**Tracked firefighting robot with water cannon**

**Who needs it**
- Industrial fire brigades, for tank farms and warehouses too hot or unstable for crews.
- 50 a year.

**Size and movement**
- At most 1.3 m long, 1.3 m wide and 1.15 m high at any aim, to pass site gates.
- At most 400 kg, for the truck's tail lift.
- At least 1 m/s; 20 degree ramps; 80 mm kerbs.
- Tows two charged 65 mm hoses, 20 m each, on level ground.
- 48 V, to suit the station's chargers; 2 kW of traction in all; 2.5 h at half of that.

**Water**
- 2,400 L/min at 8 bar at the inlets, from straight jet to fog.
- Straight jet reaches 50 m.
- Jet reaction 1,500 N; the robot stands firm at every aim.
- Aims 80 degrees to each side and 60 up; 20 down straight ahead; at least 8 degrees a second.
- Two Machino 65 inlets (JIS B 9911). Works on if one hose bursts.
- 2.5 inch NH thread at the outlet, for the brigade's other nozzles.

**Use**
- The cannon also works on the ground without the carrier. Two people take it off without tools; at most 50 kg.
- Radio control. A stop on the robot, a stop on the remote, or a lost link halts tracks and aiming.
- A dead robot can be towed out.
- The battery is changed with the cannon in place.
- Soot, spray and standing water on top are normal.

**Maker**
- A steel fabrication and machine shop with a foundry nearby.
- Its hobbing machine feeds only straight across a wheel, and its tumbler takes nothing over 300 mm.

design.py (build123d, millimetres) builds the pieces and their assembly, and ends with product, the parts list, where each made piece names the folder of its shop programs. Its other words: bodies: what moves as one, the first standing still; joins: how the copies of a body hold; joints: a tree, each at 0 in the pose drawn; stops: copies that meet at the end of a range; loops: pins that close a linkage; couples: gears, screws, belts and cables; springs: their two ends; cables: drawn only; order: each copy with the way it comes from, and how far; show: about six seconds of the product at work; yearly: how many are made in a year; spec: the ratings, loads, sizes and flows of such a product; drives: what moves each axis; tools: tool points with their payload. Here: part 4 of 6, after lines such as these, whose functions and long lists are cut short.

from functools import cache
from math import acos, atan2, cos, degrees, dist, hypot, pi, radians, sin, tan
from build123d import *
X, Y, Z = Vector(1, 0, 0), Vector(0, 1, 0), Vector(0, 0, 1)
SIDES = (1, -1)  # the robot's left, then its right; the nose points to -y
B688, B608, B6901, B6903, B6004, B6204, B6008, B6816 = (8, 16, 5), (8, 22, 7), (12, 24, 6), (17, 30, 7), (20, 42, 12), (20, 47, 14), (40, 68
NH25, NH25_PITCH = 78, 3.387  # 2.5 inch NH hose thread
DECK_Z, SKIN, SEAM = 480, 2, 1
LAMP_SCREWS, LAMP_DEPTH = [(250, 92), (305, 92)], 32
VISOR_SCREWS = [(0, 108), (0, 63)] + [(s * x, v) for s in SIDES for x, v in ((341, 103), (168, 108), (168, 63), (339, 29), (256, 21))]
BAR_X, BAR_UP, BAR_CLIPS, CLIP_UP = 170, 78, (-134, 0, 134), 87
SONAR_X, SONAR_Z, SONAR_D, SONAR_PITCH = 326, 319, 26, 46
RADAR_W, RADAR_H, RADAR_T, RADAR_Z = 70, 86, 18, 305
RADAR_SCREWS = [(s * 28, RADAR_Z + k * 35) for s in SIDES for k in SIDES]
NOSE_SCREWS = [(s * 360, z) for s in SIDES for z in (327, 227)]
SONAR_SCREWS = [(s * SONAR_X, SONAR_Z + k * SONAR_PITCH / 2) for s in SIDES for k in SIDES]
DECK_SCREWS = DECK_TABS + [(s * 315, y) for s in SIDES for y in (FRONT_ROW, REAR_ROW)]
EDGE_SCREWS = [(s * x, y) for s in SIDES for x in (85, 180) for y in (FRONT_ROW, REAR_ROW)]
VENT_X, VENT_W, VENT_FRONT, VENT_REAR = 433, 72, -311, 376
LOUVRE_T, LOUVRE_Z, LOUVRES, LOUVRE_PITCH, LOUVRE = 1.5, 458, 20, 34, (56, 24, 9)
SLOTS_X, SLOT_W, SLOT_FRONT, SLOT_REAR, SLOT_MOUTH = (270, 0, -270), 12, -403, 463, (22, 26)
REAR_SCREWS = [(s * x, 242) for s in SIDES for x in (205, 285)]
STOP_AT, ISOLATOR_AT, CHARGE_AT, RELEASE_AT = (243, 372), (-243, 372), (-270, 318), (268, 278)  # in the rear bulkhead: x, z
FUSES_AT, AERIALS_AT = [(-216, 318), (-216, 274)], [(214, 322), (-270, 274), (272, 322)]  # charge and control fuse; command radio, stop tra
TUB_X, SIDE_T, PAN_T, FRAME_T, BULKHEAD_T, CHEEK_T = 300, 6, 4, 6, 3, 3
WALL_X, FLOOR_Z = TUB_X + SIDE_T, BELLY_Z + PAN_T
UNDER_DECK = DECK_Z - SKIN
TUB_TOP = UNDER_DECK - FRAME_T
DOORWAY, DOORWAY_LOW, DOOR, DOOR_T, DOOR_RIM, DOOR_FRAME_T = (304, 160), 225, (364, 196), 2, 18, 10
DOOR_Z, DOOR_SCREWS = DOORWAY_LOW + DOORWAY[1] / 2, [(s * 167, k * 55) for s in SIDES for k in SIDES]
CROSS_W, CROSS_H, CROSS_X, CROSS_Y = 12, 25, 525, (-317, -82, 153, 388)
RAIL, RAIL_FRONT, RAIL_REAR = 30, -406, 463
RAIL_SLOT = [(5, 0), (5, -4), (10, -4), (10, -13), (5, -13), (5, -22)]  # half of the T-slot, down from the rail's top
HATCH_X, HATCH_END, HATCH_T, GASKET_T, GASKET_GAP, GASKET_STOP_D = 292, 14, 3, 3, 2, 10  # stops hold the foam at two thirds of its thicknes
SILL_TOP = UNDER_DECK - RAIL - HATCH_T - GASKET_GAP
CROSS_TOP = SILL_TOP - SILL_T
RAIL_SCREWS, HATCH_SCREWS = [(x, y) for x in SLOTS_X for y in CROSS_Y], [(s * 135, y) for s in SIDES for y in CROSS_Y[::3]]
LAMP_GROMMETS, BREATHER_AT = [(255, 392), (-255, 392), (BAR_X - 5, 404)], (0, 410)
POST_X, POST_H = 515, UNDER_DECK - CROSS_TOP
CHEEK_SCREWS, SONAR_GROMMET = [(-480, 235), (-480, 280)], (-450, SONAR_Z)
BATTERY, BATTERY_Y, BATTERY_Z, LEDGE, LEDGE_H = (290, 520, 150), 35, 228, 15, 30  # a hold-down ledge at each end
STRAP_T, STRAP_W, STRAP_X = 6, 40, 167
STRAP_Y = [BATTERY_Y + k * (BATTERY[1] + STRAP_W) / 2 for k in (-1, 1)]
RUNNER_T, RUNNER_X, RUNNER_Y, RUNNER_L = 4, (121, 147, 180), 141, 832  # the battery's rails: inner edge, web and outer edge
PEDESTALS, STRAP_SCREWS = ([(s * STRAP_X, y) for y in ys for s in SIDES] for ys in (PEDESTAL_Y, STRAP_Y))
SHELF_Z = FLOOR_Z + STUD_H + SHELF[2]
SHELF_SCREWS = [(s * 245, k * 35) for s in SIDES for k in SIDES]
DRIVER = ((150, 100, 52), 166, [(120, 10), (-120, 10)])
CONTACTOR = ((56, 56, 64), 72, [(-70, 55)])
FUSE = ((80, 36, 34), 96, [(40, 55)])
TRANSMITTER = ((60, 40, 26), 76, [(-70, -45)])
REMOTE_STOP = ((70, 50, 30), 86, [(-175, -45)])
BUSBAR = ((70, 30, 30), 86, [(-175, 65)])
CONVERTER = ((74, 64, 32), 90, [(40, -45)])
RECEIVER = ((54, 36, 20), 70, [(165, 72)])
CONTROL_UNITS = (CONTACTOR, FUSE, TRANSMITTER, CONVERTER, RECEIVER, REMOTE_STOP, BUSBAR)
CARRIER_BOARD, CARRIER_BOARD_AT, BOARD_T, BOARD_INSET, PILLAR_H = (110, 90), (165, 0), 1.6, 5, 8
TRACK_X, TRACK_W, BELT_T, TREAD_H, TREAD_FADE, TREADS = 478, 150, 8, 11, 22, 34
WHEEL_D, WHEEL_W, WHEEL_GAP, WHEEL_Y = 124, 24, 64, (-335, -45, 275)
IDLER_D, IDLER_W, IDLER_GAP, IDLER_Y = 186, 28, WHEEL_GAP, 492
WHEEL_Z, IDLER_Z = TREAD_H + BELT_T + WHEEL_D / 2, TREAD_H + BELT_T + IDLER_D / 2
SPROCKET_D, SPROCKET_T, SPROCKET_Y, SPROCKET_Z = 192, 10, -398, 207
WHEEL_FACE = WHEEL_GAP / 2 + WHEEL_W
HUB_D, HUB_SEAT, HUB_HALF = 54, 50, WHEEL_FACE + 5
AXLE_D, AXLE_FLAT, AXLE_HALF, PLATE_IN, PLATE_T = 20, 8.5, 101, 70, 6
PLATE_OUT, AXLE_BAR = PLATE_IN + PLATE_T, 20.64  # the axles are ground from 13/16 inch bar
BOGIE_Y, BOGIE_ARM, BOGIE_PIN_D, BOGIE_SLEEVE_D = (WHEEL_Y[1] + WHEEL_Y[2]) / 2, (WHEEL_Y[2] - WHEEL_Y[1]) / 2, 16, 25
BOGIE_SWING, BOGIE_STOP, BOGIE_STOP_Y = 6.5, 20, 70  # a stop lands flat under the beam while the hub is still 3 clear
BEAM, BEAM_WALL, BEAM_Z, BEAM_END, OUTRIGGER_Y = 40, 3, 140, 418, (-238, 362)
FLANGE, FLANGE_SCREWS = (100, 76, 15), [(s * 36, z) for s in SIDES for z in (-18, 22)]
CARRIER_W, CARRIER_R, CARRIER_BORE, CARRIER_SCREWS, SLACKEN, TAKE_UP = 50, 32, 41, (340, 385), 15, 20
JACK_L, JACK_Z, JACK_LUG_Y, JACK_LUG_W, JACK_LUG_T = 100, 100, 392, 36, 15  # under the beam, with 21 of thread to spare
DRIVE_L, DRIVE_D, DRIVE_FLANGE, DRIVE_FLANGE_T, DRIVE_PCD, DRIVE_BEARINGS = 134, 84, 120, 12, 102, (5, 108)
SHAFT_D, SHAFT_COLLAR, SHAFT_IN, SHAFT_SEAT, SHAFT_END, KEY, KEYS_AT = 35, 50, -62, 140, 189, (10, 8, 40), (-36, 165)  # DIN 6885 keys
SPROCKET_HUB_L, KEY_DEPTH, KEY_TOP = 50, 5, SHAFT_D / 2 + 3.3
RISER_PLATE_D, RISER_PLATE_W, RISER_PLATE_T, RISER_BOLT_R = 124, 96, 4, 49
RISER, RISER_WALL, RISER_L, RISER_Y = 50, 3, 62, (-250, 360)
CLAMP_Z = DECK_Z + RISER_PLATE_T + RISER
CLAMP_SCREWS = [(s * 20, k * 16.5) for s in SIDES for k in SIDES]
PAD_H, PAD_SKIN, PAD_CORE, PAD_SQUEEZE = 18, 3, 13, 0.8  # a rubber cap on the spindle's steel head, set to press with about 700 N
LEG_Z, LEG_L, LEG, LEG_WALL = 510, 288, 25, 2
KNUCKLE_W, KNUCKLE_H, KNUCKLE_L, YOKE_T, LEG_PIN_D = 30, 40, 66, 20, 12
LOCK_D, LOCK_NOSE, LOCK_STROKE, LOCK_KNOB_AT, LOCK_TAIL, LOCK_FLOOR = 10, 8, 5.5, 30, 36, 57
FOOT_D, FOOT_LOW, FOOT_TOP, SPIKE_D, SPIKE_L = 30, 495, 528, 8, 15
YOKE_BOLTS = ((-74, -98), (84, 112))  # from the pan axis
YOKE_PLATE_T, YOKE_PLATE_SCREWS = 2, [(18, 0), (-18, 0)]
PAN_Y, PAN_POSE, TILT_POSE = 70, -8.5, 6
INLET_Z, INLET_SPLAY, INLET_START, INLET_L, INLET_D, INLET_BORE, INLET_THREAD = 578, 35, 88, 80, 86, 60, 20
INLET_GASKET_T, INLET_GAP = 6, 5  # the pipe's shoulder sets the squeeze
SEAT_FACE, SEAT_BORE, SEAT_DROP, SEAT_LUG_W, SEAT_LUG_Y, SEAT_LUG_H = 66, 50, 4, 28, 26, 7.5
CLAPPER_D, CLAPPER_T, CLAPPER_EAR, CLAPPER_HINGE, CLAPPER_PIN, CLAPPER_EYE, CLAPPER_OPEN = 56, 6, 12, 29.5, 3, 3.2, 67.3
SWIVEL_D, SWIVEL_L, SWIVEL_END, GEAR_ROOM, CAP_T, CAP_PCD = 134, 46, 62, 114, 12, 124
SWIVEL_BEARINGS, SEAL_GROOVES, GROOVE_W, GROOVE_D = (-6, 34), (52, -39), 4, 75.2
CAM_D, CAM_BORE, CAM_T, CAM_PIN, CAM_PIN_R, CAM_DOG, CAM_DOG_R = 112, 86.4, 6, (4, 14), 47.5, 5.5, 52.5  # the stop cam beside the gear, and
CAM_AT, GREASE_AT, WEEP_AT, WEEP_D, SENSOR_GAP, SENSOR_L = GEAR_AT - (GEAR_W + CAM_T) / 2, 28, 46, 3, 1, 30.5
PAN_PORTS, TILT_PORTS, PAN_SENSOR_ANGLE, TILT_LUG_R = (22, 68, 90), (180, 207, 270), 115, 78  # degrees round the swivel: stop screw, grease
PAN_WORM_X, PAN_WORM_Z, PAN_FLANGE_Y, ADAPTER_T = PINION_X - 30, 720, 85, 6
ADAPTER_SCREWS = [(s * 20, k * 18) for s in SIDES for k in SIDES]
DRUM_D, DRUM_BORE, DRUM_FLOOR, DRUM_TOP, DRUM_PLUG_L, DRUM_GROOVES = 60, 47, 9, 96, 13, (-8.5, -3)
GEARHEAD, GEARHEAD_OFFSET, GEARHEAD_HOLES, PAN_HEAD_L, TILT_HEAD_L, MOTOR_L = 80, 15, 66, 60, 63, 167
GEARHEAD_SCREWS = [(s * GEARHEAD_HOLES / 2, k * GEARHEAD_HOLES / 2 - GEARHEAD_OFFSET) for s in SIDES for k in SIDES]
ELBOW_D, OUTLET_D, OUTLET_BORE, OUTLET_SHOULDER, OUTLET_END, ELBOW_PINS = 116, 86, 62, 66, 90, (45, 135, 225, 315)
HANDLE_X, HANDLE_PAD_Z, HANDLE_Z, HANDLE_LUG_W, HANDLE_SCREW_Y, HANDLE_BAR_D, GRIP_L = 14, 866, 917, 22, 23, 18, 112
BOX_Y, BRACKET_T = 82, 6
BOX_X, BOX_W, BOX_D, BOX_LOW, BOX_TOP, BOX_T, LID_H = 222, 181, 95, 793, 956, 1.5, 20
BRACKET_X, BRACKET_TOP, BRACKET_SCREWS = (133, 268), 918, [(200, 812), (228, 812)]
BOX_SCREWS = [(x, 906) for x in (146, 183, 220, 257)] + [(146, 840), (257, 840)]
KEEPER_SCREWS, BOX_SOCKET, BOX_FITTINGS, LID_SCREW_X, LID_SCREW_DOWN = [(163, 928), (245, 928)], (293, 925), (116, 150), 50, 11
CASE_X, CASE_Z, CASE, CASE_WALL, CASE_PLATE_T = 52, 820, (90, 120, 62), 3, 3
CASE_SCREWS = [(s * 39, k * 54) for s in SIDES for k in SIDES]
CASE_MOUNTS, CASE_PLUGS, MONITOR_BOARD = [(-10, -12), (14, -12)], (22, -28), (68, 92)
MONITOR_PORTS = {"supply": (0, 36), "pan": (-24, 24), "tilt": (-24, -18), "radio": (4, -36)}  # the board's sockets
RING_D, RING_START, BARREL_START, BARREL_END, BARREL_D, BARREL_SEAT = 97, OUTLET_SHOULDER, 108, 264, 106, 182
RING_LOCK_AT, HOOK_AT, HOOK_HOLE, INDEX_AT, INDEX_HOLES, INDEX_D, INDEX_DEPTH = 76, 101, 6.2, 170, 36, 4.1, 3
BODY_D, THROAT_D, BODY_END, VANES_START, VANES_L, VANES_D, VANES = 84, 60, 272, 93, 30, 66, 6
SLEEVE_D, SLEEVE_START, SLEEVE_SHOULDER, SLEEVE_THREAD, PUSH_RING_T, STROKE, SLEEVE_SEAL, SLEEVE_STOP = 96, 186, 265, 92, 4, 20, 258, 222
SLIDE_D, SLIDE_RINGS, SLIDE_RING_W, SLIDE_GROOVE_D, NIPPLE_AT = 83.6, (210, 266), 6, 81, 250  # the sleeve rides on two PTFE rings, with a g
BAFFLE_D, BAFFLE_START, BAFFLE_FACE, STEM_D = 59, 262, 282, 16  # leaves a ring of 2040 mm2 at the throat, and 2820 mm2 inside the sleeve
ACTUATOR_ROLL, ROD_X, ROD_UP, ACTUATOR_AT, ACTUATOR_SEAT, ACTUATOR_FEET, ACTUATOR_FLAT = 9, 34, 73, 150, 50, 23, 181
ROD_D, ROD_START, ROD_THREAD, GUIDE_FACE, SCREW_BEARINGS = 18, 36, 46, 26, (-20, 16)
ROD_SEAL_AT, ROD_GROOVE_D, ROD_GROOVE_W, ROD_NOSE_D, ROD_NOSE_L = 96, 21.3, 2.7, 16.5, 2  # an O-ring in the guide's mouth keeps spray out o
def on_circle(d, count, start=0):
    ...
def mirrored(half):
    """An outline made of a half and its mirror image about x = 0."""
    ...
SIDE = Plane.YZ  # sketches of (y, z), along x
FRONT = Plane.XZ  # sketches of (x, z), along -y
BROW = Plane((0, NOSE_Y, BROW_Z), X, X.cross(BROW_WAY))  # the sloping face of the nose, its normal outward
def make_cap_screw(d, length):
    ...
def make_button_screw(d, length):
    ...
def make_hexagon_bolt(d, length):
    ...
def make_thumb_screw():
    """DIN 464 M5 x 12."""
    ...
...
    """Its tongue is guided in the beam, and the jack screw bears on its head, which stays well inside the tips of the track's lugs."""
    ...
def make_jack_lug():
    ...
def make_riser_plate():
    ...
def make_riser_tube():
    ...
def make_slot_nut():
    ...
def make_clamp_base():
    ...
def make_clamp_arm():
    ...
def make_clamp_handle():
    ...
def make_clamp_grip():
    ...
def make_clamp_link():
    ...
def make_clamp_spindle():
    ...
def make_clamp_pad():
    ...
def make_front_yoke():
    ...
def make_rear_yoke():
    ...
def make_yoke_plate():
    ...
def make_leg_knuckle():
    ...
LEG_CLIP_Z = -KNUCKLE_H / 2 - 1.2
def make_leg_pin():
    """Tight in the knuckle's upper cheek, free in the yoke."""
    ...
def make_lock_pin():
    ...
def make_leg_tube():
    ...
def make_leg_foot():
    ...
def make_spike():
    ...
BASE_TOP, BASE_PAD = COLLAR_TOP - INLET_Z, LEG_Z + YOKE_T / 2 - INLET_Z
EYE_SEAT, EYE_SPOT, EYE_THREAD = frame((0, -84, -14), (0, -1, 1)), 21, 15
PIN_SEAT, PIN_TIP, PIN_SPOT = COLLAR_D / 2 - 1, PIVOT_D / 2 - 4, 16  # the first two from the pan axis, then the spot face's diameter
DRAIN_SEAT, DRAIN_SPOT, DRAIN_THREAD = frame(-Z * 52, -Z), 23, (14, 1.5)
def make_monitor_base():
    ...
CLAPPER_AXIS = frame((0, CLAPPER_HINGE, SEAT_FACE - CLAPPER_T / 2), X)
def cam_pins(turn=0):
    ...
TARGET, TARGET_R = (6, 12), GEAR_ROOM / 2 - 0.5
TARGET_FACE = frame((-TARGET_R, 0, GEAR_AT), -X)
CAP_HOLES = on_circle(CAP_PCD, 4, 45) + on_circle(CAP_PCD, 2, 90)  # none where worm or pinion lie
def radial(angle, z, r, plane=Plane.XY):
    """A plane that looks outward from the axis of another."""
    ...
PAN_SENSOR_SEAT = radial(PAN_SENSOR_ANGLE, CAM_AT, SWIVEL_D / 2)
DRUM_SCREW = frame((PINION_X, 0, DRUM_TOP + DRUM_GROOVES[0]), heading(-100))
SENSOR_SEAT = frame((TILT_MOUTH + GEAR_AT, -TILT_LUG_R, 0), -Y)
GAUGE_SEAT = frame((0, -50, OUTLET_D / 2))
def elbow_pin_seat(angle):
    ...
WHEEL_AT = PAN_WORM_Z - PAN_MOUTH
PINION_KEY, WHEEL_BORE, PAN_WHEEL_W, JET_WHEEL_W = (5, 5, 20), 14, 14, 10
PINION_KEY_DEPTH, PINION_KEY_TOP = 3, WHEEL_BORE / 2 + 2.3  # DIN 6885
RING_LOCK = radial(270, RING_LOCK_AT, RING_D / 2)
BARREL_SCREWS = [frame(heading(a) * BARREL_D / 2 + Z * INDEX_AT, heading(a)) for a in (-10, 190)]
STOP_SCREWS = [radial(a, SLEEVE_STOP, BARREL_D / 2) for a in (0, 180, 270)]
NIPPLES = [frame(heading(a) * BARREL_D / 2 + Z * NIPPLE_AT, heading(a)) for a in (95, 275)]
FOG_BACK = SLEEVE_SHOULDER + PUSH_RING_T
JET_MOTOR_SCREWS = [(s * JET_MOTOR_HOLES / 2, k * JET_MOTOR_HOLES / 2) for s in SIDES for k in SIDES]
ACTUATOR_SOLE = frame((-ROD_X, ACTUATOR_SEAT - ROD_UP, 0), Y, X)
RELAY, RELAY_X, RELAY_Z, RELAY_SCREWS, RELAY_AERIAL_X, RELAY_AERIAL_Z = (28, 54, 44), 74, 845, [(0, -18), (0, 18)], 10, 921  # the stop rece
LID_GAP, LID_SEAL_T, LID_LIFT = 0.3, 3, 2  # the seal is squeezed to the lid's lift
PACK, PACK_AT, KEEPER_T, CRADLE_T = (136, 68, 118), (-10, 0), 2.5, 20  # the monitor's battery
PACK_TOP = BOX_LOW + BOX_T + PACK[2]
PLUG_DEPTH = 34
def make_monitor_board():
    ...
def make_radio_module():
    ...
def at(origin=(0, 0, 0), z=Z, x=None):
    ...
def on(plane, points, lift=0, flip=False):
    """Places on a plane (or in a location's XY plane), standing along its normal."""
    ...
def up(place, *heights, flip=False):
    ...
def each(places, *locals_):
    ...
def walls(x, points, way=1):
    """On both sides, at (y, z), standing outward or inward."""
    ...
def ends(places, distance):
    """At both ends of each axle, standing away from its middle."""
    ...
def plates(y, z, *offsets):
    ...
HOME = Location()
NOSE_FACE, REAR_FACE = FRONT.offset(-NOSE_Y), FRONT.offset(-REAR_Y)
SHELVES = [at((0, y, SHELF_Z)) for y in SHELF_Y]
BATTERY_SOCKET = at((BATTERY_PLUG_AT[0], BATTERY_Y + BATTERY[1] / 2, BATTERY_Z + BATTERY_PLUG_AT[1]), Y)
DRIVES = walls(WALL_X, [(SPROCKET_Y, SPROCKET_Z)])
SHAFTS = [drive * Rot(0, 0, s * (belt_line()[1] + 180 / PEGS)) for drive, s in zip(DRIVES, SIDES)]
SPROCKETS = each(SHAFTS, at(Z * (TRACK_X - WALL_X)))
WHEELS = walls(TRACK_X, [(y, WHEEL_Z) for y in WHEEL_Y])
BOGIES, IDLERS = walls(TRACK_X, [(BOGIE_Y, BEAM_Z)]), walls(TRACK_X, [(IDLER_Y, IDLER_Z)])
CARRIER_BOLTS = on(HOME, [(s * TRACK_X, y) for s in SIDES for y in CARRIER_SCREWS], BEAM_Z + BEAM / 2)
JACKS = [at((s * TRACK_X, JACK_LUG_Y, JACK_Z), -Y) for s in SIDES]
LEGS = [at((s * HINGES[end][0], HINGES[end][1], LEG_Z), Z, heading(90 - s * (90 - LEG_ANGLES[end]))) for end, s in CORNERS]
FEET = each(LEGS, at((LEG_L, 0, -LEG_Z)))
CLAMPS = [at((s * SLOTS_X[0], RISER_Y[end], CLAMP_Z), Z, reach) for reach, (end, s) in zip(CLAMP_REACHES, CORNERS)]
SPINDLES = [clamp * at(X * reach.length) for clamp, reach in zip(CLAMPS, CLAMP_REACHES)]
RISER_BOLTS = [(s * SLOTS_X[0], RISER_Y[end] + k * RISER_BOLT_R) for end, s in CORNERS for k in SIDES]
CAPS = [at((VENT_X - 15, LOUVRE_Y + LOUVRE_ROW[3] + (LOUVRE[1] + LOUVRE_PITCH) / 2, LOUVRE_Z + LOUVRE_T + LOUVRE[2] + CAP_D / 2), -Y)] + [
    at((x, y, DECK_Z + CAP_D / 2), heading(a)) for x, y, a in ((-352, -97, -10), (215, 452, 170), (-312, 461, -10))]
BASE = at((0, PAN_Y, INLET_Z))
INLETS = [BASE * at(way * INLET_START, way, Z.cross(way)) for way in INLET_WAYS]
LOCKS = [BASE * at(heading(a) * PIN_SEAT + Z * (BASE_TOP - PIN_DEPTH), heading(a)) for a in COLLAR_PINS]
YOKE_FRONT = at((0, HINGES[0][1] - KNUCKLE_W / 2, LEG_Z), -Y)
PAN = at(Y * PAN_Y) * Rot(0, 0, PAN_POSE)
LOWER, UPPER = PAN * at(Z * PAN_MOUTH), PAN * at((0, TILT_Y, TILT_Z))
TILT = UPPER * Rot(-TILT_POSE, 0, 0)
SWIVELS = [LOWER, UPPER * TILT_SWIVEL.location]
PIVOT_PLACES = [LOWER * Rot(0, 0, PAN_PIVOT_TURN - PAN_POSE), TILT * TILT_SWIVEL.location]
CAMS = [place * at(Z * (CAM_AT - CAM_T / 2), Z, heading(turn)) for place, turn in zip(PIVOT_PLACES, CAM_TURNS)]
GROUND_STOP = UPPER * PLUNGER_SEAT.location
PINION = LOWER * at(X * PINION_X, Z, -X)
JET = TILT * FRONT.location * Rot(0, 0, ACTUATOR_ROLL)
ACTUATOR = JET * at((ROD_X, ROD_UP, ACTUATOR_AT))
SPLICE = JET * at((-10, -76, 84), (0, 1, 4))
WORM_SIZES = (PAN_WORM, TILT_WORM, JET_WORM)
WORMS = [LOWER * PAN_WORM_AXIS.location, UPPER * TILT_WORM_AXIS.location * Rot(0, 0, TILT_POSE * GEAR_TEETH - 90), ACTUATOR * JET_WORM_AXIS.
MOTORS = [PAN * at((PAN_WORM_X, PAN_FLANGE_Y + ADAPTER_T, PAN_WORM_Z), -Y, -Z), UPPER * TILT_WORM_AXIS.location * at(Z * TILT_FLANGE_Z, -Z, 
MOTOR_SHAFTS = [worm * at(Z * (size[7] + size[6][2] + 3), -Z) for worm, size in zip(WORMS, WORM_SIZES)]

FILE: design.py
FAR = [worm * at(Z * (size[5] - size[4][2])) for worm, size in zip(WORMS, WORM_SIZES)]
NEAR = [worm * at(Z * size[7]) for worm, size in zip(WORMS, WORM_SIZES)]
BOX, BOX_FACE = PAN * at((BOX_X, BOX_Y + BOX_D / 2, 0)), PAN * FRONT.offset(-BOX_Y).location
BOX_PORTS = on(BOX_FACE, [BOX_SOCKET]) + [PAN * at((BOX_X + BOX_W / 2, y, BOX_SOCKET[1]), X) for y in BOX_FITTINGS]
LID_HOLES = [BOX * at((k * LID_SCREW_X, -s * BOX_D / 2, BOX_TOP - LID_SCREW_DOWN), -Y * s) for s in SIDES for k in SIDES]
CONTROL = BOX_FACE * at((CASE_X, CASE_Z, 0))
CASE_SEALS = up(CONTROL, 0, flip=True) + up(CONTROL, -CASE[2])
CASE_PORTS = [CONTROL * at((-CASE[0] / 2, y, -PLUG_DEPTH), -X) for y in CASE_PLUGS] + [CONTROL * at((0, -CASE[1] / 2, -PLUG_DEPTH), -Y)]
RELAY_SEAT = BOX * at((RELAY_X, BOX_D / 2 - BOX_T, RELAY_Z), -Y)
AERIALS = on(BULKHEAD_REAR, AERIALS_AT[:1], flip=True) + up(CONTROL, -CASE[2] - CASE_PLATE_T, flip=True)
WHIPS = on(BULKHEAD_REAR, AERIALS_AT[1:], flip=True) + [BOX * at((RELAY_AERIAL_X, BOX_D / 2, RELAY_AERIAL_Z), Y)]
HANDLE = PAN * at((HANDLE_X, 0, HANDLE_Z), X)

PLACES = {
    "Tub pan": [HOME],
    "Tub side": [at(X * x, X) for x in (TUB_X, -WALL_X)],
    "Front bulkhead": [HOME],
    "Rear bulkhead": [HOME],
    "Hatch sill": up(HOME, CROSS_TOP),
    "Cross bar": [at((0, y, CROSS_TOP - CROSS_H / 2)) for y in CROSS_Y],
    "Top frame": up(HOME, TUB_TOP),
    "Rail pedestal": on(HOME, PEDESTALS, FLOOR_Z),
    "Door frame": [DOOR_SEAT.location],
    "Floor stud": [p for shelf in SHELVES for p in on(shelf, SHELF_SCREWS, FLOOR_Z - SHELF_Z)],
    "Ballast plate": up(HOME, FLOOR_Z),
    "Left cheek": [HOME],
    "Right cheek": [HOME],
    "Cheek screw": walls(WALL_X + CHEEK_T, CHEEK_SCREWS),
    "Cheek nut": on(NOSE_FACE, NOSE_SCREWS, -SKIN - CHEEK_T, True),
    "Grommet": walls(TUB_X, [SONAR_GROMMET]),
    "Lamp grommet": on(BULKHEAD_FRONT, LAMP_GROMMETS),
    "Breather": on(BULKHEAD_FRONT, [BREATHER_AT], BULKHEAD_T),
    "Breather nut": on(BULKHEAD_FRONT, [BREATHER_AT], flip=True),
    "Hatch gasket": up(HOME, SILL_TOP),
    "Hatch spacer": on(HOME, RAIL_SCREWS + HATCH_SCREWS, SILL_TOP),
    "Hatch": up(HOME, SILL_TOP + GASKET_GAP),
    "Hatch screw": on(HOME, HATCH_SCREWS, UNDER_DECK - RAIL),
    "Deck rail": [at((x, 0, UNDER_DECK), Z, Y) for x in SLOTS_X],
    "Rail screw": on(HOME, RAIL_SCREWS, UNDER_DECK + RAIL_SLOT[-1][1]),
    "Louvre spacer": on(HOME, [(s * VENT_X, y) for s in SIDES for y in CROSS_Y[::3]], CROSS_TOP),
    "Louvre": [at((s * VENT_X, LOUVRE_Y, LOUVRE_Z), Z, -X) for s in SIDES],
    "Louvre screw": on(HOME, [(s * VENT_X, y) for s in SIDES for y in CROSS_Y[::3]], LOUVRE_Z + LOUVRE_T),
    "Cover post": on(HOME, POSTS, CROSS_TOP),
    "Deck": [HOME],
    "Nose panel": [HOME],
    "Rear panel": [HOME],
    "Left cover": [HOME],
    "Right cover": [HOME],
    "Deck screw": on(HOME, DECK_SCREWS + END_SCREWS, DECK_Z),
    "Cover screw": on(HOME, EDGE_SCREWS + COVER_SCREWS + POSTS, DECK_Z),
    "Nose screw": on(NOSE_FACE, NOSE_SCREWS),
    "Rear screw": on(REAR_FACE, REAR_SCREWS, flip=True),
    "Door gasket": up(DOOR_SEAT.location, DOOR_FRAME_T),
    "Door spacer": on(DOOR_SEAT, DOOR_SCREWS, DOOR_FRAME_T),
    "Service door": up(DOOR_SEAT.location, DOOR_FRAME_T + GASKET_GAP),
    "Door screw": on(DOOR_SEAT, DOOR_SCREWS, DOOR_FRAME_T + GASKET_GAP + DOOR_T),
    "Lamp surround": up(BROW.location, -SKIN),
    "Visor screw": on(BROW, VISOR_SCREWS),
    "Left headlamp": up(BROW.location, -SKIN),
    "Right headlamp": up(BROW.location, -SKIN),
    "Lamp screw": on(BROW, mirrored(LAMP_SCREWS), -SKIN),
    "Light bar": up(BROW.location, -SKIN),
    "Light bar screw": on(BROW, [(x, CLIP_UP) for x in BAR_CLIPS], 1.5 - SKIN),
    "Sonar": on(NOSE_FACE, mirrored([(SONAR_X, SONAR_Z)]), -SKIN - CHEEK_T),
    "Sonar bezel": on(NOSE_FACE, mirrored([(SONAR_X, SONAR_Z)]), -SKIN),
    "Sonar screw": on(NOSE_FACE, SONAR_SCREWS),
    "Radar": on(NOSE_FACE, [(0, RADAR_Z)]),
    "Radar seal": on(NOSE_FACE, [(0, RADAR_Z)], -SKIN / 2),
    "Radar screw": on(NOSE_FACE, RADAR_SCREWS, RADAR_T),
    "Battery": [at((0, BATTERY_Y, BATTERY_Z))],
    "Battery strap": [at((0, y, BATTERY_Z + LEDGE_H)) for y in STRAP_Y],
    "Battery rail": [at((0, RUNNER_Y, BATTERY_Z), Z, X * s) for s in SIDES],
    "Pedestal screw": on(HOME, PEDESTALS, BATTERY_Z + LEDGE_H),
    "Strap screw": on(HOME, STRAP_SCREWS, BATTERY_Z + LEDGE_H + STRAP_T),
    "Battery plug": [BATTERY_SOCKET],
    "Driver shelf": SHELVES[:1],
    "Control shelf": SHELVES[1:],
    "Shelf screw": [p for shelf in SHELVES for p in on(shelf, SHELF_SCREWS)],
    "Motor driver": on(SHELVES[0], DRIVER[2]),
    "Contactor": on(SHELVES[1], CONTACTOR[2]),
    "Fuse": on(SHELVES[1], FUSE[2]),
    "Stop transmitter": on(SHELVES[1], TRANSMITTER[2]),
    "Converter": on(SHELVES[1], CONVERTER[2]),
    "Receiver": on(SHELVES[1], RECEIVER[2]),
    "Remote stop receiver": on(SHELVES[1], REMOTE_STOP[2]),
    "Minus busbar": on(SHELVES[1], BUSBAR[2]),
    "Unit screw": on(SHELVES[0], unit_screws(DRIVER), 3) + on(SHELVES[1], unit_screws(*CONTROL_UNITS), 3),
    "Board pillar": on(SHELVES[1], board_holes(CARRIER_BOARD, CARRIER_BOARD_AT)) + on(CONTROL, board_holes(MONITOR_BOARD), flip=True),
    "Carrier board": on(SHELVES[1], [CARRIER_BOARD_AT], PILLAR_H),
    "Monitor board": up(CONTROL, -PILLAR_H, flip=True),
    "Radio module": on(up(CONTROL, -PILLAR_H, flip=True)[0], [MONITOR_PORTS["radio"]], BOARD_T),
    "Board screw": on(SHELVES[1], board_holes(CARRIER_BOARD, CARRIER_BOARD_AT), PILLAR_H + BOARD_T) + on(CONTROL, board_holes(MONITOR_BOARD), -PILLAR_H - BOARD_T, True),
    "Stop button": on(BULKHEAD_REAR, [STOP_AT], flip=True),
    "Isolator": on(BULKHEAD_REAR, [ISOLATOR_AT], flip=True),
    "Charge socket": on(BULKHEAD_REAR, [CHARGE_AT], flip=True),
    "Charge fuse": on(BULKHEAD_REAR, FUSES_AT[:1], flip=True),
    "Control fuse": on(BULKHEAD_REAR, FUSES_AT[1:], flip=True),
    "Brake release": on(BULKHEAD_REAR, [RELEASE_AT], flip=True),
    "Switch nut": on(BULKHEAD_REAR, [STOP_AT, ISOLATOR_AT, CHARGE_AT, *FUSES_AT, RELEASE_AT], BULKHEAD_T),
    "Aerial": AERIALS,
    "Aerial nut": [aerial * at(-Z * t, -Z) for aerial, t in zip(AERIALS, (BULKHEAD_T, CASE_PLATE_T))],
    "Stop aerial": WHIPS,
    "Stop aerial nut": [whip * at(-Z * t, -Z) for whip, t in zip(WHIPS, (BULKHEAD_T, BULKHEAD_T, BOX_T))],
    "Drive motor": [at((s * TUB_X, SPROCKET_Y, SPROCKET_Z), X * s, Y * s) for s in SIDES],
    "Drive output": each(SHAFTS, at(-Z * SIDE_T)),
    "Drive housing": DRIVES,
    "Drive screw": [p for drive in DRIVES for p in on(drive, on_circle(DRIVE_PCD, 4, 45), DRIVE_FLANGE_T)],
    "Drive bearing inner": each(DRIVES, at(Z * (DRIVE_BEARINGS[0] + B6008[2]), -Z), at(Z * DRIVE_BEARINGS[1])),
    "Shaft seal": each(DRIVES, at(Z * (DRIVE_L - 9))),
    "Drive shaft": SHAFTS,
    "Shaft circlip": each(DRIVES, at(Z * (DRIVE_BEARINGS[0] - 1.75))),
    "Drive key": each(SHAFTS, *[at((SHAFT_D / 2 - 5, 0, z), X, Z) for z in KEYS_AT]),
    "Sprocket": SPROCKETS,
    "Sprocket washer": each(DRIVES, at(Z * (SHAFT_SEAT + SPROCKET_HUB_L))),
    "Sprocket screw": each(DRIVES, at(Z * (SHAFT_SEAT + SPROCKET_HUB_L + 4))),
    "Track": [at(X * s * TRACK_X, X) for s in SIDES],
    "Track beam": [at((s * TRACK_X, 0, BEAM_Z), Z, Y) for s in SIDES],
    "Front outrigger": walls(OUTRIGGER_X, [(OUTRIGGER_Y[0], BEAM_Z)]),
    "Rear outrigger": walls(OUTRIGGER_X, [(OUTRIGGER_Y[1], BEAM_Z)]),
    "Outrigger flange": [at((x, y, BEAM_Z), X) for x in (WALL_X, -OUTRIGGER_X) for y in OUTRIGGER_Y],
    "Flange screw": walls(TUB_X, [(y + u, BEAM_Z + v) for y in OUTRIGGER_Y for u, v in FLANGE_SCREWS], -1),
    "Outer fork": plates(WHEEL_Y[0], WHEEL_Z, 1),
    "Inner fork": plates(WHEEL_Y[0], WHEEL_Z, -1),
    "Bogie sleeve": BOGIES,
    "Bogie bush": ends(BOGIES, PLATE_IN - 1.2),
    "Bogie pin": BOGIES,
    "Outer bogie plate": plates(BOGIE_Y, BEAM_Z, 1),
    "Inner bogie plate": plates(BOGIE_Y, BEAM_Z, -1),
    "Bogie stop": [at((s * TRACK_X, BOGIE_Y, BEAM_Z)) * Rot(-k * BOGIE_SWING, 0, 0) * at((0, k * BOGIE_STOP_Y, -(BEAM + BOGIE_STOP) / 2), X) for s in SIDES for k in SIDES],
    "Bogie washer": ends(BOGIES, PLATE_OUT),
    "Bogie screw": ends(BOGIES, PLATE_OUT + 2.5),
    "Wheel hub": WHEELS,
    "Road wheel": ends(WHEELS, WHEEL_GAP / 2),
    "Wheel circlip": ends(WHEELS, WHEEL_FACE),
    "Wheel bearing inner": ends(WHEELS, HUB_HALF - B6004[2]),
    "Hub spacer": each(WHEELS, at(Z * (B6004[2] - HUB_HALF))),
    "Axle spacer": ends(WHEELS, HUB_HALF),
    "Wheel axle": [at((s * TRACK_X, y, WHEEL_Z), X * s, Z) for s in SIDES for y in WHEEL_Y],
    "Axle washer": ends(WHEELS, PLATE_OUT),
    "Axle nut": ends(WHEELS, PLATE_OUT + 3),
    "Idler carrier": [at((s * TRACK_X, IDLER_Y, IDLER_Z), X) for s in SIDES],
    "Carrier washer": CARRIER_BOLTS,
    "Carrier screw": each(CARRIER_BOLTS, at(Z * 1.6)),
    "Jack lug": each(JACKS, at(-Z * JACK_LUG_T)),
    "Jack screw": each(JACKS, at(Z * (JACK_L + JACK_LUG_Y + CARRIER_R - IDLER_Y))),
    "Jack nut": JACKS,
    "Idler bearing inner": ends(IDLERS, CARRIER_W / 2 - B6204[2]),
    "Carrier spacer": each(IDLERS, at(Z * (B6204[2] - CARRIER_W / 2))),
    "Idler spacer": ends(IDLERS, CARRIER_W / 2),
    "Idler axle": IDLERS,
    "Idler wheel": ends(each(IDLERS, Rot(0, 0, 18)), IDLER_GAP / 2),
    "Idler washer": ends(IDLERS, IDLER_HALF),
    "Idler screw": ends(IDLERS, IDLER_HALF + 4),
    "Slot nut": on(HOME, RISER_BOLTS, UNDER_DECK + RAIL_SLOT[1][1]),
    "Riser plate": each(CLAMPS, at(Z * (DECK_Z - CLAMP_Z))),
    "Riser tube": each(CLAMPS, at(-Z * RISER / 2)),
    "Riser washer": on(HOME, RISER_BOLTS, DECK_Z + RISER_PLATE_T),
    "Riser screw": on(HOME, RISER_BOLTS, DECK_Z + RISER_PLATE_T + 1.6),
    "Clamp base": CLAMPS,
    "Clamp arm": CLAMPS,
    "Clamp handle": CLAMPS,
    "Clamp link": CLAMPS,
    "Clamp grip": CLAMPS,
    "Clamp spindle": SPINDLES,
    "Clamp pad": each(SPINDLES, at(Z * (FOOT_TOP - CLAMP_Z - PAD_SQUEEZE))),
    "Clamp screw": [p for clamp in CLAMPS for p in on(clamp, CLAMP_SCREWS, 3)],
    "Clamp nut": [p for clamp in CLAMPS for p in on(clamp, CLAMP_SCREWS, -RISER_WALL, True)],
    "Monitor base": [BASE],
    "Front yoke": [at((0, PAN_Y, LEG_Z))],
    "Rear yoke": [at((0, PAN_Y, LEG_Z))],
    "Yoke screw": on(BASE, [(0, y) for ys in YOKE_BOLTS for y in ys], BASE_PAD - YOKE_T, True),
    "Yoke plate": [YOKE_FRONT],
    "Yoke plate screw": on(YOKE_FRONT, YOKE_PLATE_SCREWS, YOKE_PLATE_T),
    "Leg knuckle": LEGS,

    "Leg tube": LEGS,
    "Leg foot": each(FEET, at(Z * FOOT_LOW)),
    "Spike": each(FEET, at(Z * DECK_Z)),
    "Leg pin": LEGS,
    "Leg circlip": each(LEGS, at(Z * LEG_CLIP_Z)),
    "Lock pin": each(LEGS, SIDE.location),
    "Lock peg": each(LEGS, at((LOCK_KNOB_AT, -22.5, 0), Y)),
    "Lock spring": each(LEGS, at(X * LOCK_TAIL, X)),
    "Spike cap": CAPS,
    "Eye bolt": [BASE * EYE_SEAT.location],
    "Inlet gasket": each(INLETS, at(-Z * (INLET_THREAD + INLET_GAP))),
    "Inlet pipe": INLETS,
    "Clapper seat": INLETS,
    "Clapper": each(INLETS, at(Z * (SEAT_FACE - CLAPPER_T))),
    "Clapper pin": each(INLETS, CLAPPER_AXIS.offset(-SEAT_LUG_W / 2).location),
    "Drain valve": [BASE * DRAIN_SEAT.location],
    "Hose coupling": each(INLETS, at(Z * INLET_L)),
    "Lock knob": LOCKS[:2],
    "Lock plug": LOCKS[2:],
    "Pan pivot": PIVOT_PLACES[:1],
    "Tilt pivot": PIVOT_PLACES[1:],
    "Pan cam": CAMS[:1],
    "Tilt cam": CAMS[1:],
    "Cam pin": [p for cam in CAMS for p in on(cam, cam_pins())],
    "Pan stop screw": [SWIVELS[0] * radial(PAN_PORTS[0], CAM_AT, CAM_DOG_R + 16).location],
    "Tilt stop screw": [SWIVELS[1] * radial(TILT_PORTS[0], CAM_AT, CAM_DOG_R + 25).location],
    "Ground stop": [GROUND_STOP],
    "Ground stop pin": [GROUND_STOP],
    "Sensor pin": [PIVOT_PLACES[1] * TARGET_FACE.offset(-TARGET[1]).location],
    "Pivot seal": each(SWIVELS, at(Z * SEAL_GROOVES[0])),
    "Seal sleeve": SWIVELS,
    "Neck seal": each(SWIVELS, at(Z * SEAL_GROOVES[1])),
    "Swivel bearing inner": each(SWIVELS, at(Z * (SWIVEL_BEARINGS[0] + B6816[2]), -Z), at(Z * SWIVEL_BEARINGS[1])),
    "Swivel cap": SWIVELS,
    "Swivel screw": [p for swivel in SWIVELS for p in on(swivel, CAP_HOLES, -6, True)],
    "Lower bend": [LOWER],
    "Upper bend": [UPPER],
    "Outlet elbow": [TILT],
    "Gauge": [TILT * GAUGE_SEAT.location],
    "Splice cap": [SPLICE],
    "Elbow screw": [TILT * elbow_pin_seat(a).offset(PIN_TIP + 20 - ELBOW_D / 2).location for a in ELBOW_PINS],  # tight on the floors of their holes
    "Pan pinion": [PINION],
    "Pan wheel": up(PINION, WHEEL_AT),
    "Pinion key": [PINION * at((WHEEL_BORE / 2 - PINION_KEY_DEPTH, 0, WHEEL_AT), X, Z)],
    "Pinion bush": up(PINION, DRUM_FLOOR) + up(PINION, DRUM_TOP - DRUM_PLUG_L, flip=True),
    "Drum plug": up(PINION, DRUM_TOP),
    "Drum seal": up(PINION, DRUM_TOP + DRUM_GROOVES[1]),
    "Drum screw": up(LOWER * DRUM_SCREW.location, DRUM_BORE / 2 + 6),
    "Pan worm": [WORMS[0]],
    "Tilt worm": [WORMS[1]],
    "Jet worm": [WORMS[2]],
    "Large worm bearing inner": NEAR[:2],
    "Worm bearing inner": FAR[:2] + NEAR[2:],
    "Small bearing inner": FAR[2:],
    "Lead screw bearing inner": up(ACTUATOR, *SCREW_BEARINGS),
    "Motor adapter": MOTORS[:1],
    "Adapter screw": on(WORMS[0], ADAPTER_SCREWS, PAN_FLANGE_Y + ADAPTER_T),
    "Pan motor": [MOTORS[0]],
    "Pan motor shaft": [MOTOR_SHAFTS[0]],
    "Pan motor screw": on(MOTORS[0], GEARHEAD_SCREWS, -PAN_HEAD_L, True),
    "Tilt motor": [MOTORS[1]],
    "Tilt motor shaft": [MOTOR_SHAFTS[1]],
    "Tilt motor screw": on(MOTORS[1], GEARHEAD_SCREWS, -TILT_HEAD_L, True),
    "Pan sensor": [LOWER * PAN_SENSOR_SEAT.location],
    "Tilt sensor": [UPPER * SENSOR_SEAT.location],
    "Nozzle body": [JET],
    "Nozzle gasket": up(JET, OUTLET_END - 0.5),
    "Nozzle lock screw": [JET * RING_LOCK.offset(8 - (RING_D - NH25) / 2).location],
    "Straightener": up(JET, VANES_START),
    "Baffle stem": [JET],
    "Baffle": [JET],
    "Baffle washer": up(JET, BAFFLE_FACE),
    "Baffle screw": up(JET, BAFFLE_FACE + 3),
    "Nozzle barrel": [JET],
    "Barrel screw": [JET * plane.offset(12 - INDEX_DEPTH - (BARREL_D - BODY_D) / 2).location for plane in BARREL_SCREWS],
    "Stop screw": [JET * plane.location for plane in STOP_SCREWS],
    "Grease nipple": [JET * plane.location for plane in NIPPLES] + [swivel * radial(ports[1], GREASE_AT, SWIVEL_D / 2).location for swivel, ports in zip(SWIVELS, (PAN_PORTS, TILT_PORTS))],
    "Nipple cap": [JET * plane.location for plane in NIPPLES],
    "Slide ring": up(JET, *[z - SLIDE_RING_W / 2 for z in SLIDE_RINGS]),
    "Sleeve seal": up(JET, SLEEVE_SEAL),
    "Pattern sleeve": [JET],
    "Push ring": up(JET, SLEEVE_SHOULDER),
    "Fog ring": [JET],
    "Actuator housing": [ACTUATOR],
    "Actuator screw": on(ACTUATOR * ACTUATOR_SOLE.location, [(0, s * ACTUATOR_FEET) for s in SIDES], 7),
    "Lead screw": [ACTUATOR * Rot(0, 0, 90)],
    "Jet wheel": [ACTUATOR * Rot(0, 0, 90)],
    "Wheel pin": [ACTUATOR * at((0, -8, -9), Y)],
    "Rod guide": [ACTUATOR],
    "Rod seal": up(ACTUATOR, ROD_SEAL_AT),
    "Push rod": [ACTUATOR],
    "Rod washer": on(JET, [(ROD_X, ROD_UP)], FOG_BACK),
    "Rod screw": on(JET, [(ROD_X, ROD_UP)], FOG_BACK + 1.6),
    "Jet motor": [MOTORS[2]],
    "Jet motor shaft": [MOTOR_SHAFTS[2]],
    "Jet motor screw": on(MOTORS[2], JET_MOTOR_SCREWS, -8, True),
    "Handle lug": [PAN * at((HANDLE_X, 0, HANDLE_PAD_Z), X)],
    "Handle screw": on(PAN, [(HANDLE_X, s * HANDLE_SCREW_Y) for s in SIDES], HANDLE_PAD_Z + 8),
    "Handle bar": [HANDLE],
    "Handle grip": up(HANDLE, HANDLE_LUG_W / 2 + 3),
    "Box bracket": [BOX_FACE],
    "Bracket screw": on(BOX_FACE, BRACKET_SCREWS, flip=True),
    "Box front": [BOX],
    "Box back": [BOX * Rot(0, 0, 180)],
    "Box floor": up(BOX, BOX_LOW),
    "Lid seal": up(BOX, BOX_TOP + LID_LIFT - LID_SEAL_T),
    "Box lid": up(BOX, BOX_TOP + LID_LIFT + BOX_T, flip=True),
    "Box screw": on(BOX_FACE, BOX_SCREWS, BRACKET_T),
    "Box nut": on(BOX_FACE, BOX_SCREWS, -BOX_T, True),
    "Pack": [BOX * at((*PACK_AT, BOX_LOW + BOX_T))],
    "Stop receiver": [RELAY_SEAT],
    "Receiver screw": on(RELAY_SEAT, RELAY_SCREWS, -BOX_T, True),
    "Pack cradle": up(BOX, BOX_LOW + BOX_T),
    "Pack keeper": [PAN * at(((KEEPER_SCREWS[0][0] + KEEPER_SCREWS[1][0]) / 2, BOX_Y + BOX_T, PACK_TOP))],
    "Keeper screw": on(BOX_FACE, KEEPER_SCREWS),
    "Keeper nut": on(BOX_FACE, KEEPER_SCREWS, -BOX_T - KEEPER_T, True),
    "Lid screw": each(LID_HOLES, at(Z * (BOX_T + LID_GAP))),
    "Lid nut": each(LID_HOLES, at(-Z * BOX_T, -Z)),
    "Power socket": [BOX_PORTS[0], CASE_PORTS[2]],
    "Power switch": BOX_PORTS[2:],
    "Socket nut": each(BOX_PORTS[::2], at(-Z * BOX_T, -Z)) + up(CASE_PORTS[2], -CASE_WALL, flip=True),
    "Pack charge socket": BOX_PORTS[1:2],
    "Pack socket cap": up(BOX_PORTS[1], 3),
    "Pack socket nut": up(BOX_PORTS[1], -BOX_T, flip=True),
    "Power plug": each([BOX_PORTS[0], CASE_PORTS[2]], at(Z * 3)),
    "Motor socket": CASE_PORTS[:2],
    "Motor socket nut": each(CASE_PORTS[:2], at(-Z * CASE_WALL, -Z)),
    "Motor plug": each(CASE_PORTS[:2], at(Z * 3)),
    "Control case": [CONTROL],
    "Case front": [CONTROL],
    "Case back": up(CONTROL, -CASE[2], flip=True),
    "Case gasket": CASE_SEALS,
    "Case spacer": [p for seal in CASE_SEALS for p in on(seal, CASE_SCREWS)],
    "Case mount screw": on(CONTROL, CASE_MOUNTS, flip=True),
    "Case screw": on(CONTROL, CASE_SCREWS, CASE_PLATE_T) + on(CONTROL, CASE_SCREWS, -CASE[2] - CASE_PLATE_T, True),
}
PLACES |= {name.replace("inner", "outer"): places for name, places in PLACES.items() if name.endswith("bearing inner")}

if __name__ == "__main__":
    assembly = Compound(children=[
        *[place * piece for piece in [make_tub_pan()] for place in PLACES["Tub pan"]],  # Tub pan
        *[place * piece for piece in [make_tub_side()] for place in PLACES["Tub side"]],  # Tub side
        *[place * piece for piece in [make_front_bulkhead()] for place in PLACES["Front bulkhead"]],  # Front bulkhead
        *[place * piece for piece in [make_rear_bulkhead()] for place in PLACES["Rear bulkhead"]],  # Rear bulkhead
        *[place * piece for piece in [make_hatch_sill()] for place in PLACES["Hatch sill"]],  # Hatch sill
        *[place * piece for piece in [make_cross_bar()] for place in PLACES["Cross bar"]],  # Cross bar
        *[place * piece for piece in [make_top_frame()] for place in PLACES["Top frame"]],  # Top frame
        *[place * piece for piece in [make_rail_pedestal()] for place in PLACES["Rail pedestal"]],  # Rail pedestal
        *[place * piece for piece in [make_door_frame()] for place in PLACES["Door frame"]],  # Door frame
        *[place * piece for piece in [make_floor_stud()] for place in PLACES["Floor stud"]],  # Floor stud
        *[place * piece for piece in [make_ballast_plate()] for place in PLACES["Ballast plate"]],  # Ballast plate
        *[place * piece for piece in [make_left_cheek()] for place in PLACES["Left cheek"]],  # Left cheek
        *[place * piece for piece in [make_right_cheek()] for place in PLACES["Right cheek"]],  # Right cheek
        *[place * piece for piece in [make_cap_screw(6, 10)] for place in PLACES["Cheek screw"]],  # Cheek screw
        *[place * piece for piece in [make_clinch_nut(6)] for place in PLACES["Cheek nut"]],  # Cheek nut
        *[place * piece for piece in [make_grommet(10, SIDE_T, 4)] for place in PLACES["Grommet"]],  # Grommet
        *[place * piece for piece in [make_grommet(10, BULKHEAD_T, 5)] for place in PLACES["Lamp grommet"]],  # Lamp grommet
        *[place * piece for piece in [make_panel_fitting(12, 19, 8, 10)] for place in PLACES["Breather"]],  # Breather
        *[place * piece for piece in [make_panel_nut(12)] for place in PLACES["Breather nut"]],  # Breather nut
        *[place * piece for piece in [make_hatch_gasket()] for place in PLACES["Hatch gasket"]],  # Hatch gasket
        *[place * piece for piece in [make_ring(5.3, GASKET_STOP_D, GASKET_GAP)] for place in PLACES["Hatch spacer"]],  # Hatch spacer
        *[place * piece for piece in [make_hatch()] for place in PLACES["Hatch"]],  # Hatch
        *[place * piece for piece in [make_cap_screw(5, 16)] for place in PLACES["Hatch screw"]],  # Hatch screw
        *[place * piece for piece in [make_deck_rail()] for place in PLACES["Deck rail"]],  # Deck rail
        *[place * piece for piece in [make_cap_screw(5, 25)] for place in PLACES["Rail screw"]],  # Rail screw
        *[place * piece for piece in [make_ring(5.3, 20, LOUVRE_Z - CROSS_TOP)] for place in PLACES["Louvre spacer"]],  # Louvre spacer
        *[place * piece for piece in [make_louvre()] for place in PLACES["Louvre"]],  # Louvre
        *[place * piece for piece in [make_button_screw(5, 30)] for place in PLACES["Louvre screw"]],  # Louvre screw
        *[place * piece for piece in [make_pillar(4, 8, POST_H, 6)] for place in PLACES["Cover post"]],  # Cover post
        *[place * piece for piece in [make_deck()] for place in PLACES["Deck"]],  # Deck
        *[place * piece for piece in [make_nose_panel()] for place in PLACES["Nose panel"]],  # Nose panel
        *[place * piece for piece in [make_rear_panel()] for place in PLACES["Rear panel"]],  # Rear panel
        *[place * piece for piece in [make_left_cover()] for place in PLACES["Left cover"]],  # Left cover
        *[place * piece for piece in [make_right_cover()] for place in PLACES["Right cover"]],  # Right cover
        *[place * piece for piece in [make_button_screw(6, 10)] for place in PLACES["Deck screw"]],  # Deck screw
        *[place * piece for piece in [make_button_screw(4, 8)] for place in PLACES["Cover screw"]],  # Cover screw
        *[place * piece for piece in [make_button_screw(6, 10)] for place in PLACES["Nose screw"]],  # Nose screw
        *[place * piece for piece in [make_button_screw(4, 6)] for place in PLACES["Rear screw"]],  # Rear screw
        *[place * piece for piece in [make_door_gasket()] for place in PLACES["Door gasket"]],  # Door gasket
        *[place * piece for piece in [make_ring(5.3, GASKET_STOP_D, GASKET_GAP)] for place in PLACES["Door spacer"]],  # Door spacer
        *[place * piece for piece in [make_service_door()] for place in PLACES["Service door"]],  # Service door
        *[place * piece for piece in [make_thumb_screw()] for place in PLACES["Door screw"]],  # Door screw
        *[place * piece for piece in [make_lamp_surround()] for place in PLACES["Lamp surround"]],  # Lamp surround
        *[place * piece for piece in [make_button_screw(4, 6)] for place in PLACES["Visor screw"]],  # Visor screw
        *[place * piece for piece in [make_headlamp(1)] for place in PLACES["Left headlamp"]],  # Left headlamp
        *[place * piece for piece in [make_headlamp(-1)] for place in PLACES["Right headlamp"]],  # Right headlamp
        *[place * piece for piece in [make_button_screw(4, 10)] for place in PLACES["Lamp screw"]],  # Lamp screw
        *[place * piece for piece in [make_light_bar()] for place in PLACES["Light bar"]],  # Light bar
        *[place * piece for piece in [make_button_screw(3, 5)] for place in PLACES["Light bar screw"]],  # Light bar screw
        *[place * piece for piece in [make_sonar()] for place in PLACES["Sonar"]],  # Sonar
        *[place * piece for piece in [make_sonar_bezel()] for place in PLACES["Sonar bezel"]],  # Sonar bezel
        *[place * piece for piece in [make_button_screw(4, 10)] for place in PLACES["Sonar screw"]],  # Sonar screw
        *[place * piece for piece in [make_radar()] for place in PLACES["Radar"]],  # Radar
        *[place * piece for piece in [make_o_ring(15, 2.5)] for place in PLACES["Radar seal"]],  # Radar seal
        *[place * piece for piece in [make_button_screw(4, 25)] for place in PLACES["Radar screw"]],  # Radar screw
        *[place * piece for piece in [make_battery()] for place in PLACES["Battery"]],  # Battery
        *[place * piece for piece in [make_battery_strap()] for place in PLACES["Battery strap"]],  # Battery strap
        *[place * piece for piece in [make_battery_rail()] for place in PLACES["Battery rail"]],  # Battery rail
        *[place * piece for piece in [make_cap_screw(6, 16)] for place in PLACES["Pedestal screw"]],  # Pedestal screw
        *[place * piece for piece in [make_cap_screw(6, 12)] for place in PLACES["Strap screw"]],  # Strap screw
        *[place * piece for piece in [make_battery_plug()] for place in PLACES["Battery plug"]],  # Battery plug
        *[place * piece for piece in [make_driver_shelf()] for place in PLACES["Driver shelf"]],  # Driver shelf
        *[place * piece for piece in [make_control_shelf()] for place in PLACES["Control shelf"]],  # Control shelf
        *[place * piece for piece in [make_cap_screw(6, 12)] for place in PLACES["Shelf screw"]],  # Shelf screw
        *[place * piece for piece in [make_unit(DRIVER, 13)] for place in PLACES["Motor driver"]],  # Motor driver
        *[place * piece for piece in [make_unit(CONTACTOR)] for place in PLACES["Contactor"]],  # Contactor
        *[place * piece for piece in [make_unit(FUSE)] for place in PLACES["Fuse"]],  # Fuse
        *[place * piece for piece in [make_unit(TRANSMITTER)] for place in PLACES["Stop transmitter"]],  # Stop transmitter
        *[place * piece for piece in [make_unit(CONVERTER, 6)] for place in PLACES["Converter"]],  # Converter
        *[place * piece for piece in [make_unit(RECEIVER)] for place in PLACES["Receiver"]],  # Receiver
        *[place * piece for piece in [make_unit(REMOTE_STOP)] for place in PLACES["Remote stop receiver"]],  # Remote stop receiver
        *[place * piece for piece in [make_unit(BUSBAR)] for place in PLACES["Minus busbar"]],  # Minus busbar
        *[place * piece for piece in [make_cap_screw(4, 8)] for place in PLACES["Unit screw"]],  # Unit screw
        *[place * piece for piece in [make_pillar(3, 5.5, PILLAR_H, 3)] for place in PLACES["Board pillar"]],  # Board pillar
        *[place * piece for piece in [make_carrier_board()] for place in PLACES["Carrier board"]],  # Carrier board
        *[place * piece for piece in [make_monitor_board()] for place in PLACES["Monitor board"]],  # Monitor board
        *[place * piece for piece in [make_radio_module()] for place in PLACES["Radio module"]],  # Radio module
        *[place * piece for piece in [make_cap_screw(3, 6)] for place in PLACES["Board screw"]],  # Board screw
        *[place * piece for piece in [make_stop_button()] for place in PLACES["Stop button"]],  # Stop button
        *[place * piece for piece in [make_isolator()] for place in PLACES["Isolator"]],  # Isolator
        *[place * piece for piece in [make_panel_fitting(22, 32, 16, 24)] for place in PLACES["Charge socket"]],  # Charge socket
        *[place * piece for piece in [make_panel_fitting(22, 28, 18, 45)] for place in PLACES["Charge fuse"]],  # Charge fuse
        *[place * piece for piece in [make_panel_fitting(22, 28, 18, 45)] for place in PLACES["Control fuse"]],  # Control fuse
        *[place * piece for piece in [make_brake_release()] for place in PLACES["Brake release"]],  # Brake release
        *[place * piece for piece in [make_panel_nut(22)] for place in PLACES["Switch nut"]],  # Switch nut
        *[place * piece for piece in [make_panel_fitting(12, 22, 30, 10)] for place in PLACES["Aerial"]],  # Aerial
        *[place * piece for piece in [make_panel_nut(12)] for place in PLACES["Aerial nut"]],  # Aerial nut
        *[place * piece for piece in [make_whip_aerial()] for place in PLACES["Stop aerial"]],  # Stop aerial
        *[place * piece for piece in [make_panel_nut(12)] for place in PLACES["Stop aerial nut"]],  # Stop aerial nut
        *[place * piece for piece in [make_drive_motor()] for place in PLACES["Drive motor"]],  # Drive motor
        *[place * piece for piece in [make_drive_output()] for place in PLACES["Drive output"]],  # Drive output
        *[place * piece for piece in [make_drive_housing()] for place in PLACES["Drive housing"]],  # Drive housing
        *[place * piece for piece in [make_cap_screw(8, 30)] for place in PLACES["Drive screw"]],  # Drive screw
        *[place * piece for piece in [make_inner_ring(*B6008)] for place in PLACES["Drive bearing inner"]],  # Drive bearing inner
        *[place * piece for piece in [make_outer_ring(*B6008)] for place in PLACES["Drive bearing outer"]],  # Drive bearing outer
        *[place * piece for piece in [make_ring(SHAFT_COLLAR, B6008[1], 8)] for place in PLACES["Shaft seal"]],  # Shaft seal
        *[place * piece for piece in [make_drive_shaft()] for place in PLACES["Drive shaft"]],  # Drive shaft
        *[place * piece for piece in [make_circlip(37.5, 47, 1.75)] for place in PLACES["Shaft circlip"]],  # Shaft circlip
        *[place * piece for piece in [make_key(*KEY)] for place in PLACES["Drive key"]],  # Drive key
        *[place * piece for piece in [make_sprocket()] for place in PLACES["Sprocket"]],  # Sprocket
        *[place * piece for piece in [make_ring(14, 44, 4)] for place in PLACES["Sprocket washer"]],  # Sprocket washer
        *[place * piece for piece in [make_cap_screw(12, 25)] for place in PLACES["Sprocket screw"]],  # Sprocket screw
        *[place * piece for piece in [make_track()] for place in PLACES["Track"]],  # Track
        *[place * piece for piece in [make_track_beam()] for place in PLACES["Track beam"]],  # Track beam
        *[place * piece for piece in [make_front_outrigger()] for place in PLACES["Front outrigger"]],  # Front outrigger
        *[place * piece for piece in [make_rear_outrigger()] for place in PLACES["Rear outrigger"]],  # Rear outrigger
        *[place * piece for piece in [make_outrigger_flange()] for place in PLACES["Outrigger flange"]],  # Outrigger flange
        *[place * piece for piece in [make_cap_screw(12, 20)] for place in PLACES["Flange screw"]],  # Flange screw
        *[place * piece for piece in [make_outer_fork()] for place in PLACES["Outer fork"]],  # Outer fork
        *[place * piece for piece in [make_inner_fork()] for place in PLACES["Inner fork"]],  # Inner fork
        *[place * piece for piece in [make_bogie_sleeve()] for place in PLACES["Bogie sleeve"]],  # Bogie sleeve
        *[place * piece for piece in [make_flanged_bush(BOGIE_PIN_D + 0.06, 18, 17, 24)] for place in PLACES["Bogie bush"]],  # Bogie bush
        *[place * piece for piece in [make_bogie_pin()] for place in PLACES["Bogie pin"]],  # Bogie pin
        *[place * piece for piece in [make_outer_bogie_plate()] for place in PLACES["Outer bogie plate"]],  # Outer bogie plate
        *[place * piece for piece in [make_inner_bogie_plate()] for place in PLACES["Inner bogie plate"]],  # Inner bogie plate
        *[place * piece for piece in [make_bogie_stop()] for place in PLACES["Bogie stop"]],  # Bogie stop
        *[place * piece for piece in [make_ring(10.5, 30, 2.5)] for place in PLACES["Bogie washer"]],  # Bogie washer
        *[place * piece for piece in [make_button_screw(10, 25)] for place in PLACES["Bogie screw"]],  # Bogie screw
        *[place * piece for piece in [make_wheel_hub()] for place in PLACES["Wheel hub"]],  # Wheel hub
        *[place * piece for piece in [make_road_wheel()] for place in PLACES["Road wheel"]],  # Road wheel
        *[place * piece for piece in [make_circlip(47, 57, 2)] for place in PLACES["Wheel circlip"]],  # Wheel circlip
        *[place * piece for piece in [make_inner_ring(*B6004)] for place in PLACES["Wheel bearing inner"]],  # Wheel bearing inner
        *[place * piece for piece in [make_outer_ring(*B6004)] for place in PLACES["Wheel bearing outer"]],  # Wheel bearing outer
        *[place * piece for piece in [make_hub_spacer()] for place in PLACES["Hub spacer"]],  # Hub spacer
        *[place * piece for piece in [make_axle_spacer()] for place in PLACES["Axle spacer"]],  # Axle spacer
        *[place * piece for piece in [make_wheel_axle()] for place in PLACES["Wheel axle"]],  # Wheel axle
        *[place * piece for piece in [make_ring(17, 30, 3)] for place in PLACES["Axle washer"]],  # Axle washer
        *[place * piece for piece in [make_lock_nut(16)] for place in PLACES["Axle nut"]],  # Axle nut
        *[place * piece for piece in [make_idler_carrier()] for place in PLACES["Idler carrier"]],  # Idler carrier
        *[place * piece for piece in [make_ring(8.4, 16, 1.6)] for place in PLACES["Carrier washer"]],  # Carrier washer
        *[place * piece for piece in [make_cap_screw(8, 16)] for place in PLACES["Carrier screw"]],  # Carrier screw
        *[place * piece for piece in [make_jack_lug()] for place in PLACES["Jack lug"]],  # Jack lug
        *[place * piece for piece in [make_hexagon_bolt(12, JACK_L)] for place in PLACES["Jack screw"]],  # Jack screw
        *[place * piece for piece in [make_nut(12)] for place in PLACES["Jack nut"]],  # Jack nut
        *[place * piece for piece in [make_inner_ring(*B6204)] for place in PLACES["Idler bearing inner"]],  # Idler bearing inner
        *[place * piece for piece in [make_outer_ring(*B6204)] for place in PLACES["Idler bearing outer"]],  # Idler bearing outer
        *[place * piece for piece in [make_carrier_spacer()] for place in PLACES["Carrier spacer"]],  # Carrier spacer
        *[place * piece for piece in [make_idler_spacer()] for place in PLACES["Idler spacer"]],  # Idler spacer

        *[place * piece for piece in [make_idler_axle()] for place in PLACES["Idler axle"]],  # Idler axle
        *[place * piece for piece in [make_idler_wheel()] for place in PLACES["Idler wheel"]],  # Idler wheel
        *[place * piece for piece in [make_ring(10.5, 28, 4)] for place in PLACES["Idler washer"]],  # Idler washer
        *[place * piece for piece in [make_button_screw(10, 25)] for place in PLACES["Idler screw"]],  # Idler screw
        *[place * piece for piece in [make_slot_nut()] for place in PLACES["Slot nut"]],  # Slot nut
        *[place * piece for piece in [make_riser_plate()] for place in PLACES["Riser plate"]],  # Riser plate
        *[place * piece for piece in [make_riser_tube()] for place in PLACES["Riser tube"]],  # Riser tube
        *[place * piece for piece in [make_ring(8.4, 16, 1.6)] for place in PLACES["Riser washer"]],  # Riser washer
        *[place * piece for piece in [make_cap_screw(8, 20)] for place in PLACES["Riser screw"]],  # Riser screw
        *[place * piece for piece in [make_clamp_base()] for place in PLACES["Clamp base"]],  # Clamp base
        *[place * piece for piece in [make_clamp_arm()] for place in PLACES["Clamp arm"]],  # Clamp arm
        *[place * piece for piece in [make_clamp_handle()] for place in PLACES["Clamp handle"]],  # Clamp handle
        *[place * piece for piece in [make_clamp_link()] for place in PLACES["Clamp link"]],  # Clamp link
        *[place * piece for piece in [make_clamp_grip()] for place in PLACES["Clamp grip"]],  # Clamp grip
        *[place * piece for piece in [make_clamp_spindle()] for place in PLACES["Clamp spindle"]],  # Clamp spindle
        *[place * piece for piece in [make_clamp_pad()] for place in PLACES["Clamp pad"]],  # Clamp pad
        *[place * piece for piece in [make_button_screw(5, 14)] for place in PLACES["Clamp screw"]],  # Clamp screw
        *[place * piece for piece in [make_lock_nut(5)] for place in PLACES["Clamp nut"]],  # Clamp nut
        *[place * piece for piece in [make_monitor_base()] for place in PLACES["Monitor base"]],  # Monitor base
        *[place * piece for piece in [make_front_yoke()] for place in PLACES["Front yoke"]],  # Front yoke
        *[place * piece for piece in [make_rear_yoke()] for place in PLACES["Rear yoke"]],  # Rear yoke
        *[place * piece for piece in [make_cap_screw(10, 35)] for place in PLACES["Yoke screw"]],  # Yoke screw
        *[place * piece for piece in [make_yoke_plate()] for place in PLACES["Yoke plate"]],  # Yoke plate
        *[place * piece for piece in [make_button_screw(5, 10)] for place in PLACES["Yoke plate screw"]],  # Yoke plate screw
        *[place * piece for piece in [make_leg_knuckle()] for place in PLACES["Leg knuckle"]],  # Leg knuckle
        *[place * piece for piece in [make_leg_tube()] for place in PLACES["Leg tube"]],  # Leg tube
        *[place * piece for piece in [make_leg_foot()] for place in PLACES["Leg foot"]],  # Leg foot
        *[place * piece for piece in [make_spike()] for place in PLACES["Spike"]],  # Spike
        *[place * piece for piece in [make_leg_pin()] for place in PLACES["Leg pin"]],  # Leg pin
        *[place * piece for piece in [make_circlip(11.5, 18, 1)] for place in PLACES["Leg circlip"]],  # Leg circlip
        *[place * piece for piece in [make_lock_pin()] for place in PLACES["Lock pin"]],  # Lock pin
